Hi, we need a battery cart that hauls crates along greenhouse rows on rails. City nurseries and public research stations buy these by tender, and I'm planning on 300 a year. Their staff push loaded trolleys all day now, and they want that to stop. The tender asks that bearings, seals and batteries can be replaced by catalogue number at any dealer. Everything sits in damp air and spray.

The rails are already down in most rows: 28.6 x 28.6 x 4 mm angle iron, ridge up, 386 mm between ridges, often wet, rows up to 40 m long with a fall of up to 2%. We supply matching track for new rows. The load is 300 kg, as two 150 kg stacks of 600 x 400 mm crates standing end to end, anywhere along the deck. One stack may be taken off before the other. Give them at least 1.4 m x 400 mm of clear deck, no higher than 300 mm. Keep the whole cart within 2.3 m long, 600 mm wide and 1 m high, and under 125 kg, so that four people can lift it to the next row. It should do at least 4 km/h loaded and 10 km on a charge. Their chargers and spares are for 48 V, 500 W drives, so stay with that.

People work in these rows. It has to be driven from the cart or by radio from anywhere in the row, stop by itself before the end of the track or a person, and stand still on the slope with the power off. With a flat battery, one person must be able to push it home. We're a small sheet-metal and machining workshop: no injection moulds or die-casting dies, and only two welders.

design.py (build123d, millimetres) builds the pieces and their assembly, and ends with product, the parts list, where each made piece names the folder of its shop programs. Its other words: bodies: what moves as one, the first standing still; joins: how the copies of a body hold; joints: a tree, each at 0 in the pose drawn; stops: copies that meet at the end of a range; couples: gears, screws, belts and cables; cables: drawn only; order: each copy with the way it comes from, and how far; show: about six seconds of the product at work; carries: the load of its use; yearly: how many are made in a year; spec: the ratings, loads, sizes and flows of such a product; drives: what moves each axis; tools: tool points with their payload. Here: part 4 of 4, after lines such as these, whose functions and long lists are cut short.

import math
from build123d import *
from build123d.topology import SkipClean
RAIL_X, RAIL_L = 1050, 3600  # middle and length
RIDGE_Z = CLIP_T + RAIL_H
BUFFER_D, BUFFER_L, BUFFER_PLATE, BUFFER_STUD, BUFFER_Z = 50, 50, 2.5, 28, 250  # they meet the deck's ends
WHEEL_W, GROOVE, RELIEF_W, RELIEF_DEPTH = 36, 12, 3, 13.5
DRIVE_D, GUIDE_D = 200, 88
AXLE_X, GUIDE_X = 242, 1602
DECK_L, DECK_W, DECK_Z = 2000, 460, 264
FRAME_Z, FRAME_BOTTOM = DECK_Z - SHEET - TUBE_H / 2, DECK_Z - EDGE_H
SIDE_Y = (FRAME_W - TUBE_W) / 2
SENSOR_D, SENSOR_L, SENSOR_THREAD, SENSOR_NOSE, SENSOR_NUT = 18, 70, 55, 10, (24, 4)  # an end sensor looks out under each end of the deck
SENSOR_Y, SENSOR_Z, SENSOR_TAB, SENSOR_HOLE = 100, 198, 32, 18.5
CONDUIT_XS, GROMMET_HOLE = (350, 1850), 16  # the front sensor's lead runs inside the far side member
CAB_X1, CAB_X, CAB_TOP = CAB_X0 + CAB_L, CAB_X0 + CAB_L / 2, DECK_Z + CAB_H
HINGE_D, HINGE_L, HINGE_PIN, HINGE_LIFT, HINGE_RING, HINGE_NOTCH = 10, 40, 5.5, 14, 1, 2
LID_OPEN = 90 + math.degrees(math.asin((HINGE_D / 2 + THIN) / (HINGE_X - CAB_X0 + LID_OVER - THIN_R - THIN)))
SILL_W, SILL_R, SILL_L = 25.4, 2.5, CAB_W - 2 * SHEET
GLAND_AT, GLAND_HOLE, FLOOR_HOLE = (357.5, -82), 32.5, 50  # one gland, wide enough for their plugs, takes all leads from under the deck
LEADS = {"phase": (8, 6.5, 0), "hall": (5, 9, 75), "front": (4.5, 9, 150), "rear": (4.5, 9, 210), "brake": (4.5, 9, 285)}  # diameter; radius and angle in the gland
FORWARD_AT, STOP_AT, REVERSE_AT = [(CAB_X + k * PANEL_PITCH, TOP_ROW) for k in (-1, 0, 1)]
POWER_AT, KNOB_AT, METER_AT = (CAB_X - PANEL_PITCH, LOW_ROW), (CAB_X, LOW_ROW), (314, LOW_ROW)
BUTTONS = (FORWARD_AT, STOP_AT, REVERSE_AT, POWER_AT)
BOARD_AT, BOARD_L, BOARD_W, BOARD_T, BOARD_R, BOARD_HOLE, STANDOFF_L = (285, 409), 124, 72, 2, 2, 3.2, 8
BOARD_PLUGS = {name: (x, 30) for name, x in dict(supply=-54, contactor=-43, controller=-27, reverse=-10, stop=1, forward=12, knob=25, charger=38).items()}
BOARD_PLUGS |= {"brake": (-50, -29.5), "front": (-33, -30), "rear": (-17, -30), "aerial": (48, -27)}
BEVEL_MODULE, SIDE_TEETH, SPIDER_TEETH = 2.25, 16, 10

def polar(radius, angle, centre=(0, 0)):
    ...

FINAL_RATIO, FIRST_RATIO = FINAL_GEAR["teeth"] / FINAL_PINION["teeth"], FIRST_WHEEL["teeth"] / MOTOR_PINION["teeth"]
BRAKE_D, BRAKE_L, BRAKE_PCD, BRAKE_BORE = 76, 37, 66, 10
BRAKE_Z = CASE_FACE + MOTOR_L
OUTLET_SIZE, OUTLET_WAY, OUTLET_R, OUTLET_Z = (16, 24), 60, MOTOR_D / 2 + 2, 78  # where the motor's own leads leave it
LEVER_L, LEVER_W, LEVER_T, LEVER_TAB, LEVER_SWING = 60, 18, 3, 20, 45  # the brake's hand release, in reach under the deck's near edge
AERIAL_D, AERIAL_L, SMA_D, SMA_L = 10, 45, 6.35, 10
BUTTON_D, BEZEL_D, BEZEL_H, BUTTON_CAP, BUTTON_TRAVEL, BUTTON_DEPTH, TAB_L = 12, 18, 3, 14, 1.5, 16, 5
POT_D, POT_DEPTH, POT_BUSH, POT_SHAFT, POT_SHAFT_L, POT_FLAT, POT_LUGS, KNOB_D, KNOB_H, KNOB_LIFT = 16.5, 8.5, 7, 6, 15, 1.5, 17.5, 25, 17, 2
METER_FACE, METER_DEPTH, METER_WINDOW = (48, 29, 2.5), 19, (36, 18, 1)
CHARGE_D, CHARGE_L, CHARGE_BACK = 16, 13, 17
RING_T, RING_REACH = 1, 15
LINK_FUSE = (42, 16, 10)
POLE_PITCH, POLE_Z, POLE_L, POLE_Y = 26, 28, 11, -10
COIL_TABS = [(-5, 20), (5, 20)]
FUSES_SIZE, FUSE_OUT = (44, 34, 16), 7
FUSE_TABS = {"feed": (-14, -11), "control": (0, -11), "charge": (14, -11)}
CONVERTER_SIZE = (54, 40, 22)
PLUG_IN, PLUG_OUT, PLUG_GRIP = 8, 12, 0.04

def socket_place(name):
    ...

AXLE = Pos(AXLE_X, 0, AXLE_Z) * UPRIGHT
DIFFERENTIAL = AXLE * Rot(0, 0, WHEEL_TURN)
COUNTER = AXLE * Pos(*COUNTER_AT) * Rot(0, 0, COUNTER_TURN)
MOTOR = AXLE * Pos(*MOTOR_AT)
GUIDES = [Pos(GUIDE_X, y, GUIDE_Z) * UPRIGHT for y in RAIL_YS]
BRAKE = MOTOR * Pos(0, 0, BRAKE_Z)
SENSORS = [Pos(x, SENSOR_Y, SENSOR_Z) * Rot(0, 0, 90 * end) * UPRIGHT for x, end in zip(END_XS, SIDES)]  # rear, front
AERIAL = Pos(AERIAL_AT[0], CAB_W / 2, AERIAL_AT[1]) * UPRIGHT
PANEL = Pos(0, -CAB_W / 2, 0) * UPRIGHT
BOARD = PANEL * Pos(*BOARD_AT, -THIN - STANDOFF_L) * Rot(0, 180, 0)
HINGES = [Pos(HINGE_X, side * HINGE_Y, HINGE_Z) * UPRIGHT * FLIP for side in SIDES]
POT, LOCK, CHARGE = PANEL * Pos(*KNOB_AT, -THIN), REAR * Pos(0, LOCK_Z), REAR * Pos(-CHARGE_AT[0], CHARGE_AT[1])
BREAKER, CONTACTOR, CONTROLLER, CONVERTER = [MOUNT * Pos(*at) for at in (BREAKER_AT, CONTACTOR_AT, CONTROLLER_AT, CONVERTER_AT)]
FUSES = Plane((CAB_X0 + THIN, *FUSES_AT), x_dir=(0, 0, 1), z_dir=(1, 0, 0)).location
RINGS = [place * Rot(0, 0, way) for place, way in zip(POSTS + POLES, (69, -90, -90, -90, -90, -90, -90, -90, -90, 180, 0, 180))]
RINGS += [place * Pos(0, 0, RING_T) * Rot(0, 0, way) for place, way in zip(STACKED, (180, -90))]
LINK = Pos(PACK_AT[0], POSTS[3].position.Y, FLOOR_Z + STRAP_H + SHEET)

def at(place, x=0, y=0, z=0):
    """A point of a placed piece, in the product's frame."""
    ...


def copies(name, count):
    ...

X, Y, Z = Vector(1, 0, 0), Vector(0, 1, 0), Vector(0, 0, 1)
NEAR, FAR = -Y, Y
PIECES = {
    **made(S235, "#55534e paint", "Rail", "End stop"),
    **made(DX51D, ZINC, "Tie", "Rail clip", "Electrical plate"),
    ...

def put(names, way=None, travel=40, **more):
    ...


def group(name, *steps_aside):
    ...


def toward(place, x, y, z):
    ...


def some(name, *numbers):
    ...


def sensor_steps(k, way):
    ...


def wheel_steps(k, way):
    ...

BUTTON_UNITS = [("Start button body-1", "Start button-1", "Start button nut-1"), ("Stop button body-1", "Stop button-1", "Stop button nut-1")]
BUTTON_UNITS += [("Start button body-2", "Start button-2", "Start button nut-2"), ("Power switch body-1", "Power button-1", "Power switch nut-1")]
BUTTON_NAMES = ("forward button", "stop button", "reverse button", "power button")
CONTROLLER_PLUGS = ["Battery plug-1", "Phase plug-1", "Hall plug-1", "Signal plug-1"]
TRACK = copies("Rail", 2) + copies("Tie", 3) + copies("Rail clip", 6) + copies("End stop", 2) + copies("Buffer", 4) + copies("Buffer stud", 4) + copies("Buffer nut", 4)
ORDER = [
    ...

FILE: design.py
    group(
        "cart", put(copies("Side member", 2)), put("End member-1", -X), put("End member-2", X), put(copies("Cross member", 5), Z, 60), put(copies("Axle bracket", 2), -Z, 60),
        put("Castor beam-1", -Z), put("Beam cap-1", NEAR), put("Beam cap-2", FAR), put(copies("Foot plate", 2), -Z), put(copies("Sensor tab", 2), -Z), put("Deck-1", Z, 60),
        put(some("Deck rivet", 1, 2, 3, 4, 5), NEAR), put(some("Deck rivet", 6, 7, 8, 9, 10), FAR),
        put(copies("Grommet", 2), NEAR, 20), *sensor_steps(1, -X), *sensor_steps(2, X), put("Gland ring-1", Z), put("Gland body-1", Z), put("Gland locknut-1", -Z),
        put("@drive axle", -Z, 120), put(some("Hanger bolt", 1, 2), NEAR), put(some("Hanger bolt", 3, 4), FAR), put("Gland seal-1", Z), put("Gland dome nut-1", Z),
        put("@cabinet", Z, 60), put(copies("Sill sleeve", 2), Z), put(copies("Top washer", 6), Z, 300), put(copies("Floor bolt", 4) + copies("Sill bolt", 2), Z, 350),
        put(copies("Frame sleeve", 6), -Z, 70), put(copies("Bottom washer", 6), -Z), put(copies("Cabinet nut", 6), -Z), put("Aerial-1", FAR), put("Aerial nut-1", NEAR),
        *wheel_steps(1, NEAR), *wheel_steps(2, FAR), put(["@castor 1"], -Z), put(["@castor 2"], -Z), put(copies("Castor bolt", 8), Z, 25), put(copies("Castor nut", 8), -Z, 20),
        put("Ballast-1", Z), put(copies("Ballast bolt", 4), -Z),
        {"put": ["@electrical plate"], "path": [-X * 30, Z * 220]}, put(copies("Plate washer", 4), -X), put(copies("Plate nut", 4), -X),
        put(CONTROLLER_PLUGS, path=[NEAR * 20, -X * 20, Z * 150]),
        put("Battery pad-1", Z, 300), put(copies("Battery", 4), Z, 300), put("Battery strap-1", Z, 300), put(copies("Strap washer", 2), Z, 300), put(copies("Strap nut", 2), Z, 300),
        put("@board", FAR, 15), put(some("Board screw", 1, 2), NEAR),
        *[step for body, cap, nut in BUTTON_UNITS for step in (put([body, cap], NEAR), put(nut, FAR))],
        put(["Potentiometer body-1", "Potentiometer shaft-1"], FAR), put("Potentiometer nut-1", NEAR), put("Speed knob-1", NEAR), put(["Voltmeter-1", "Voltmeter window-1"], NEAR),
        put("Fuse holder-1", X, 20), put(some("Unit nut", 9, 10), X, 20), put("Charge socket-1", -X), put("Charge socket nut-1", X), put("Charge cap-1", -X),
        {"put": ["Lock barrel-1", "Lock plug-1"], "from": -X, "travel": 40}, put("Lock nut-1", X), put("Lock cam-1", X), put("Lock screw-1", X),
        put(some("Ring terminal", *range(1, 9)), Z, 120), put("Ring terminal-13", Z, 120), put(copies("Terminal washer", 8), Z, 120), put(copies("Terminal bolt", 8), Z, 120),
        put([*copies("Terminal boot", 7), "Twin boot-1", "Link fuse-1"], Z, 120),
        put("@lid", turn={"at": at(HINGES[0]), "axis": Y, "angle": 85}, path=[FAR * (HINGE_LIFT + 2), -X * 40, Z * 400]),
    ),
    put("@cart", Z, 100),
]


def named_in(order):
    return [name for step in order for name in (named_in(step["steps"]) if "group" in step else step["put"]) if name[0] != "@"]


def wheel_body(k):
    return [f"{name}-{k}" for name in ("Side gear", "Half shaft", "Hub bearing inner", "Hub spacer", "Wheel key", "Drive wheel", "Hub washer", "Castle nut", "Split pin")]


MOVING = {
    "differential": ["Cage-1", "Final gear-1", "Cross pin-1", "Lock pin-1", *copies("Cage screw", 6), *copies("Cage bearing inner", 2), *copies("Side washer", 2), *copies("Pinion washer", 2)],
    "near drive wheel": wheel_body(1),
    "far drive wheel": wheel_body(2),
    "first bevel pinion": ["Bevel pinion-1"],
    "second bevel pinion": ["Bevel pinion-2"],
    "countershaft": ["Countershaft-1", "Gear key-1", "First wheel-1", "Shaft circlip-1", *copies("Counter bearing inner", 2)],
    "rotor": ["Motor rotor-1", "Brake disc-1"],
    "brake release": ["Brake lever-1"],
    "near guide wheel": ["Guide wheel-1", *some("Guide bearing outer", 1, 2)],
    "far guide wheel": ["Guide wheel-2", *some("Guide bearing outer", 3, 4)],
    "lid": ["Lid-1", "Lid seal-1", "Lid keeper-1", *copies("Hinge socket", 2)],
    "lock": ["Lock plug-1", "Lock cam-1", "Lock screw-1"],
    "speed knob": ["Potentiometer shaft-1", "Speed knob-1"],
    **{name: [cap] for name, (_, cap, _) in zip(BUTTON_NAMES, BUTTON_UNITS)},
}
CHASSIS = [name for name in named_in(ORDER) if name not in TRACK and not any(name in body for body in MOVING.values())]


def joined(how, firsts, seconds):
    """Joins between two lists, pair by pair; a single name meets all of the other list."""
    firsts, seconds = [[n] if isinstance(n, str) else n for n in (firsts, seconds)]
    return [[firsts[k % len(firsts)], seconds[k % len(seconds)], how] for k in range(max(len(firsts), len(seconds)))]


JOINS = [
    *joined("weld", copies("Rail clip", 6), some("Tie", 1, 1, 2, 2, 3, 3)),  # spot welds; the studs are stud-welded, and the rest is MIG
    *joined("crimp", copies("Rail clip", 6), copies("Rail", 2)),  # the lips are hammered down on the flanks
    *[join for stop in copies("End stop", 2) for join in joined("weld", stop, copies("Rail", 2))],
    *joined("weld", copies("Sensor tab", 2), copies("End member", 2)),
    *[join for side in copies("Side member", 2) for join in joined("weld", side, copies("End member", 2) + copies("Cross member", 5) + ["Castor beam-1"])],
    *[join for bracket in copies("Axle bracket", 2) for join in joined("weld", bracket, copies("Cross member", 2))],
    *joined("weld", "Castor beam-1", copies("Beam cap", 2) + copies("Foot plate", 2)),
    *joined("weld", copies("Fork cheek", 4), some("Castor plate", 1, 1, 2, 2)),
    *joined("weld", copies("Axle tube", 2), copies("Tube flange", 2) + ["Hanger-1"]),
    *joined("weld", copies("Hanger nut", 4), some("Hanger", 1, 1, 2, 2)),
    *joined("weld", "Cabinet floor-1", ["Cabinet shell-1", "Load wall-1", "Battery tray-1", *copies("Strap stud", 2)]),
    *joined("weld", "Load wall-1", ["Cabinet shell-1", "Sill-1", "Hoop-1", *copies("Plate stud", 4), *copies("Hinge pin", 2)]),
    *joined("weld", "Cabinet rim-1", ["Cabinet shell-1", "Load wall-1"]),
    *joined("weld", "Vent hood-1", "Cabinet shell-1"),
    *joined("weld", "Sill-1", ["Hoop-1", *copies("Sill cap", 2)]),
    *joined("weld", "Lid-1", ["Lid keeper-1", *copies("Hinge socket", 2)]),
    *joined("glue", ["Lid seal-1", "Voltmeter window-1"], ["Lid-1", "Voltmeter-1"]),
    *joined("glue", copies("Lid magnet", 2), "Hoop-1"),
    *joined("glue", "Link fuse-1", "Battery strap-1"),
    *joined("glue", "Far case-1", "Near case-1"),  # anaerobic flange sealant
    # Screws without a lock nut go in with medium threadlocker
    *joined("glue", copies("Cage screw", 6), "Cage-1"),
    *joined("glue", copies("Case screw", 8) + copies("Motor screw", 4), "Near case-1"),
    *joined("glue", copies("Flange screw", 8), ["Near case-1"] * 4 + ["Far case-1"] * 4),
    *joined("glue", copies("Brake screw", 3), "Motor stator-1"),
    *joined("glue", copies("Ballast bolt", 4), "Ballast-1"),
    *joined("glue", copies("Hanger bolt", 4), copies("Hanger nut", 4)),
    *joined("glue", copies("Board screw", 4), copies("Standoff", 2)),
    *joined("press", copies("Guide bearing outer", 4), some("Guide wheel", 1, 1, 2, 2)),
    *joined("press", copies("Counter bearing inner", 2), "Countershaft-1"),
    *joined("press", copies("Cage bearing inner", 2), ["Cage-1", "Final gear-1"]),
    *joined("press", copies("Hub bearing inner", 2), copies("Half shaft", 2)),
    *joined("press", copies("Shaft seal", 2), ["Near case-1", "Far case-1"]),
    *joined("press", copies("Case dowel", 2), "Near case-1"),  # m6 in H7, like the lock pin; both are shut in as well
    *joined("press", "Lock pin-1", "Cage-1"),
    *joined("press", copies("Unit stud", 8), "Electrical plate-1"),
    *joined("press", some("Unit stud", 9, 10), "Cabinet shell-1"),
    *joined("press", "Speed knob-1", "Potentiometer shaft-1"),  # a spring clip in the knob grips the flat
    *joined("press", CONTROLLER_PLUGS, "Motor controller-1"),  # plugs hold by their contacts and seals
    *joined("press", "Charge cap-1", "Charge socket-1"),
    *joined("press", copies("Terminal boot", 10), [*some("Battery", 1, 1, 2, 2, 3, 3, 4), "Breaker-1", "Contactor-1", "Contactor-1"]),
    *joined("press", copies("Twin boot", 2), ["Battery-4", "Breaker-1"]),
    *joined("snap", copies("Grommet", 2), "Side member-2"),
    *joined("snap", ["Shaft circlip-1", *copies("Bore circlip", 2)], ["Countershaft-1", *copies("Axle tube", 2)]),
    *joined("snap", "Voltmeter-1", "Cabinet shell-1"),  # its bezel is bedded in silicone
]

TRAVEL = [RAIL_X - RAIL_L / 2 + BUFFER_L, RAIL_X + RAIL_L / 2 - BUFFER_L - DECK_L]


def hinge(name, on, place, axis, moves=None, **more):
    return {"name": name, "type": "hinge", "on": on, "moves": moves or name, "at": at(place), "axis": axis, **more}

JOINTS = [
    {"name": "travel", "type": "slide", "on": "track", "moves": "chassis", "at": [AXLE_X, 0, RIDGE_Z], "axis": X, "range": TRAVEL, "lifts_off": True},
    hinge("drive axle", "chassis", AXLE, Y, moves="differential"),
    hinge("near drive wheel", "differential", AXLE, Y),
    hinge("far drive wheel", "differential", AXLE, Y),
    hinge("first bevel pinion", "differential", AXLE, toward(DIFFERENTIAL, 1, 0, 0)),
    hinge("second bevel pinion", "differential", AXLE, toward(DIFFERENTIAL, -1, 0, 0)),
    hinge("countershaft", "chassis", COUNTER, Y),
    hinge("rotor", "chassis", MOTOR, Y),
    hinge("brake release", "chassis", BRAKE * Pos(0, 0, BRAKE_L), Y, range=[0, LEVER_SWING], holds_by=["Brake lever-1", "Brake body-1"]),  # down, the cart can be pushed and cannot be started
    hinge("near guide wheel", "chassis", GUIDES[0], Y),
    hinge("far guide wheel", "chassis", GUIDES[1], Y),
    hinge("lid", "chassis", HINGES[0], Y, range=[0, LID_OPEN], holds_by="hand"),  # open, it leans on the hoop, whose magnets hold it with some 3 N m against 0.07; for service it slides off its pins
    hinge("lock", "chassis", LOCK, X, range=[0, 90]),
    hinge("speed knob", "chassis", POT, Y, range=[-150, 150]),
    *[{"name": name, "type": "slide", "on": "chassis", "moves": name, "at": at(PANEL, *place), "axis": Y, "range": [0, BUTTON_TRAVEL]} for name, place in zip(BUTTON_NAMES, BUTTONS)],
]

DRIVE_ROLL, GUIDE_ROLL = (DRIVE_D - GROOVE) / 2, (GUIDE_D - GROOVE) / 2  # rolling radii, at the middle of the groove's flanks
COUPLES = [
    {"follows": "countershaft", "drive": "drive axle", "ratio": -FINAL_RATIO, "between": ["Countershaft-1", "Final gear-1"]},
    {"follows": "rotor", "drive": "countershaft", "ratio": -FIRST_RATIO, "between": ["Motor rotor-1", "First wheel-1"]},
    {"follows": "first bevel pinion", "drive": "near drive wheel", "ratio": SIDE_TEETH / SPIDER_TEETH, "between": ["Bevel pinion-1", "Side gear-1"]},
    {"follows": "second bevel pinion", "drive": "near drive wheel", "ratio": SIDE_TEETH / SPIDER_TEETH, "between": ["Bevel pinion-2", "Side gear-1"]},
    {"follows": "far drive wheel", "drive": "first bevel pinion", "ratio": -SPIDER_TEETH / SIDE_TEETH, "between": ["Side gear-2", "Bevel pinion-1"]},
    {"follows": "travel", "drive": "drive axle", "ratio": math.radians(DRIVE_ROLL), "friction": True, "planet": True, "between": ["Rail-1", "Drive wheel-1"]},
    {"follows": "near guide wheel", "drive": "drive axle", "ratio": DRIVE_ROLL / GUIDE_ROLL, "friction": True, "planet": True, "between": ["Guide wheel-1", "Rail-1"]},
    {"follows": "far guide wheel", "drive": "drive axle", "ratio": DRIVE_ROLL / GUIDE_ROLL, "friction": True, "planet": True, "between": ["Guide wheel-2", "Rail-2"]},
]


def cable(d, colour, *corners):
    """A cable on the chassis through corners, each rounded to three and a half diameters."""
    points = [Vector(c) for c in corners]
    ways = [(b - a).normalized() for a, b in zip(points, points[1:])]
    through = [(points[0], ways[0])]
    for corner, a, b in zip(points[1:], ways, ways[1:]):
        run = 3.5 * d * math.tan(math.radians(a.get_angle(b)) / 2)
        through += [(corner - a * run, a), (corner + b * run, b)]
    return {"d": d, "finish": f"{colour} plastic", "through": [["chassis", p, way] for p, way in [*through, (points[-1], ways[-1])]]}


def lead(place, spot, way, length):
    """A terminal on a placed piece, and the first corner of its cable."""
    return [at(place, *spot), at(place, *(Vector(spot) + Vector(way) * length))]


def ring(k, length):
    return lead(RINGS[k - 1], (RING_REACH, 0, 2.8), X, length)


def plug(name, length, pole=0):
    return lead(CONTROLLER * socket_place(name), (pole, 0, PLUG_OUT), Z, length)[::-1]


def header(name, length):
    return lead(BOARD, (*BOARD_PLUGS[name], BOARD_T), Z, length)


def tab(place, x, depth, length):
    return lead(PANEL, (place[0] + x, place[1], -depth - TAB_L), -Z, length)[::-1]


def converter(x, length):
    return lead(CONVERTER, (x, CONVERTER_SIZE[1] / 2, 10), Y, length)


def fuse(name, length):
    return lead(FUSES, (*FUSE_TABS[name], FUSES_SIZE[2] + FUSE_OUT), Z, length)


def charger(angle, length=12):
    return lead(CHARGE, (*polar(3.8, angle), -CHARGE_BACK), -Z, length)[::-1]


def entry(name, z):
    """A point on the upright line through a lead's hole in the gland."""
    return (*polar(*LEADS[name][1:], GLAND_AT), z)


def motor_lead(name):
    """From the motor's outlet, straight out, to the corner under the gland."""
    x, y, _ = entry(name, 0)
    reach = (x - MOTOR.position.X) / math.cos(math.radians(OUTLET_WAY))
    return [at(MOTOR, *polar(r, OUTLET_WAY), -y) for r in (OUTLET_R, reach)]


def sensor_lead(k, length):
    return lead(SENSORS[k - 1], (0, 0, SENSOR_NOSE - SENSOR_L), -Z, length)


def conduit(k, y):
    return (CONDUIT_XS[k - 1], y, FRAME_Z)


ARCH_Z = 233  # of leads that pass under an axle bracket
BRAKE_BEND = Vector(entry("brake", ARCH_Z)[0], -BRAKE_Z - BRAKE_L + 10, ARCH_Z)
BRAKE_AXIS = Vector(at(MOTOR, z=-BRAKE_BEND.Y))
BRAKE_OUTLET = BRAKE_AXIS + (BRAKE_BEND - BRAKE_AXIS).normalized() * BRAKE_D / 2
MAIN, WIRE, PAIR = 4.2, 1.8, 3.4  # 4 mm2; 0.75 mm2; sheathed cores of 0.5 mm2

# 48 V, 25 A: four batteries in series with a fuse of 60 A in their middle link, breaker (40 A), contactor, motor controller, in 4 mm2.
# The motor's own leads, 3 x 2.5 mm2 and one for its Hall sensors, are plugged into the controller.
# From the breaker, 4 mm2 feeds two fuses: 3 A through the power switch to the voltmeter and the converter, and 5 A to the charge socket, both in 0.75 mm2.
# 12 V, 2 A: converter to the control board (fuse 3 A), which feeds the end sensors and makes 3.3 V for its microcontroller and its 433 MHz receiver; a coaxial lead joins the aerial.
# The microcontroller reads both start buttons, the speed knob, the charge socket's third contact (a plugged charger bars a start), and the controller's speed and fault outputs.
# It ramps the throttle up at 0.08 m/s2 and down at 0.5 m/s2, lifts the brake (1.25 A) only once the motor pulls, and sets it at standstill, at a fault, or if the speed doesn't follow the throttle.
# The end sensor that looks ahead has it slow to 0.25 m/s at 2 m from a buffer stop or an obstacle; at 0.15 m the sensor's other output opens the stop chain.
# Stop chain: that output, the stop button and the switch of the brake's hand release, all closed at rest, feed relay K1, which holds itself and needs a fresh start once it has dropped.
# K1 dropping starts the controller's electronic braking; 3 s later K2 drops the contactor's coil (0.4 A) and the brake's, whatever the microcontroller does. K3 reverses.
# The handset is a bought key fob with forward, stop and reverse, which the operator carries
# A cable of several cores is one line that ends amid its terminals, without the board's plugs, push-on tabs and ties
CABLES = [
    cable(MAIN, "black", *ring(2, 20), *ring(3, 20)[::-1]),
    *[cable(MAIN, "black", ring(k, 1)[0], at(LINK, side * LINK_FUSE[0] / 2, 0, LINK_FUSE[2] / 2)) for k, side in ((4, 1), (5, -1))],
    cable(MAIN, "black", *ring(6, 20), *ring(7, 20)[::-1]),
    cable(MAIN, "red", ring(1, 1)[0], *ring(9, 22.1)[::-1]),
    cable(MAIN, "red", ring(10, 1)[0], ring(11, 1)[0]),
    cable(MAIN, "red", *ring(12, 17), *plug("battery", 15, -4)),
    cable(MAIN, "black", *ring(8, 20), (260, -70, 494), *plug("battery", 24, 4)),
    cable(LEADS["phase"][0], "black", *motor_lead("phase"), entry("phase", 385), *plug("phase", 36)),
    cable(LEADS["hall"][0], "grey", *motor_lead("hall"), entry("hall", 360), *plug("hall", 26)),
    cable(LEADS["brake"][0], "black", *header("brake", 24), (350, -180, 350), entry("brake", 325), entry("brake", ARCH_Z), BRAKE_BEND, BRAKE_OUTLET),
    cable(LEADS["rear"][0], "grey", *header("rear", 24), (337, -188, 330), (342, -120, 335), entry("rear", 325), entry("rear", FRAME_Z), (290, entry("rear", 0)[1], FRAME_Z), (290, SENSOR_Y, FRAME_Z), *sensor_lead(1, 130)[::-1]),
    cable(
        LEADS["front"][0], "grey", *header("front", 24), (339, -184, 352), entry("front", 355), entry("front", FRAME_Z), conduit(1, 60), (CONDUIT_XS[0], 110, ARCH_Z - 3), (CONDUIT_XS[0], 140, ARCH_Z - 3),
        conduit(1, 175), conduit(1, SIDE_Y + 1.5), conduit(2, SIDE_Y + 1.5), conduit(2, 170), *sensor_lead(2, 60)[::-1],
    ),
    cable(MAIN, "red", *ring(14, 21), (300, -126, 462), (240, -142, 470), *fuse("feed", 26)[::-1]),
    cable(WIRE, "red", *fuse("control", 36), *tab(POWER_AT, -2.5, BUTTON_DEPTH, 22)),
    cable(WIRE, "red", *tab(POWER_AT, 2.5, BUTTON_DEPTH, 14)[::-1], *tab(METER_AT, -5, METER_DEPTH, 11)),
    cable(WIRE, "red", *tab(POWER_AT, 2.5, BUTTON_DEPTH, 30)[::-1], *converter(20, 28)[::-1]),
    cable(WIRE, "black", *ring(13, 14), (230, -180, 452), *converter(14, 22)[::-1]),
    cable(WIRE, "black", *tab(METER_AT, 5, METER_DEPTH, 14)[::-1], *converter(14, 22)[::-1]),
    cable(WIRE, "red", *fuse("charge", 12), (182, -150, 494), *charger(30)),
    cable(WIRE, "black", *ring(13, 10), (186, -172, 462), (186, -126, 474), *charger(150)),
    cable(WIRE, "grey", *header("charger", 26), (215, -165, 486), *charger(270, 36)),
    cable(PAIR, "black", *converter(-8, 18), (359, -168, 440), *header("supply", 24)[::-1]),
    cable(PAIR, "black", *header("contactor", 35), (323, -183, 510), *lead(CONTACTOR, (0, COIL_TABS[0][1], POLE_Z + 4), Z, 28)[::-1]),
    cable(PAIR, "grey", *header("controller", 36), (312, -182, 476), (312, -12, 476), *plug("signal", 33)),
    cable(PAIR, "grey", *lead(POT, (0, 1 - POT_LUGS, -3.8), -Z, 20), (290, -195, 465), (290, -195, 425), *header("knob", 16)[::-1]),
    *[cable(PAIR, "grey", *header(name, 30), *tab(place, 0, BUTTON_DEPTH, 20)) for name, place in (("forward", FORWARD_AT), ("stop", STOP_AT), ("reverse", REVERSE_AT))],
    cable(1.8, "black", *header("aerial", 22), (212, -196, 420), (212, -160, 462), (212, 150, 462), *lead(AERIAL, (0, 0, SMA_L), Z, 20)[::-1]),
]

MOTOR_TORQUE, MOTOR_RPM, EFFICIENCY, RATIO = 1.6, 3000, 0.85, FIRST_RATIO * FINAL_RATIO
PAYLOAD = 300

product = {
    "name": "Greenhouse rail transport cart",
    "yearly": 300,
    "pieces": PIECES,
    "bodies": {"track": TRACK, "chassis": CHASSIS, **MOVING},
    "joins": JOINS,
    "joints": JOINTS,
    "stops": [
        {"joint": "travel", "at": TRAVEL[0], "between": ["Deck-1", "Buffer-1"]},
        {"joint": "travel", "at": TRAVEL[1], "between": ["Deck-1", "Buffer-3"]},
        {"joint": "lid", "at": LID_OPEN, "between": ["Lid-1", "Hoop-1"]},
    ],
    "couples": COUPLES,
    "drives": [{"joint": "drive axle", "by": ["Motor stator-1", "Motor rotor-1"], "rated": round(MOTOR_TORQUE * RATIO * EFFICIENCY), "peak": 2 * round(MOTOR_TORQUE * RATIO * EFFICIENCY), "speed": round(MOTOR_RPM * 6 / RATIO), "brake": True}],
    "tools": [{"on": "Deck-1", "at": [(CAB_X1 + SILL_W + DECK_L) / 2, 0, DECK_Z], "payload_kg": PAYLOAD}],
    "carries": [{"on": ["Deck-1"], "newtons": 10 * PAYLOAD}],
    "cables": CABLES,
    "order": ORDER,
    "show": [
        {"move": {"forward button": BUTTON_TRAVEL, "speed knob": 60}, "seconds": 0.4},
        {"move": {"forward button": 0, "drive axle": 420}, "seconds": 1.8},
        {"move": {"drive axle": -360}, "seconds": 2.4},
        {"move": {"drive axle": 0}, "seconds": 1.2},
    ],
    "spec": {"grams": 127000, "volts": 48, "watts": 500, "loads": [{"joint": "drive axle", "newton_metres": 62}]},
}
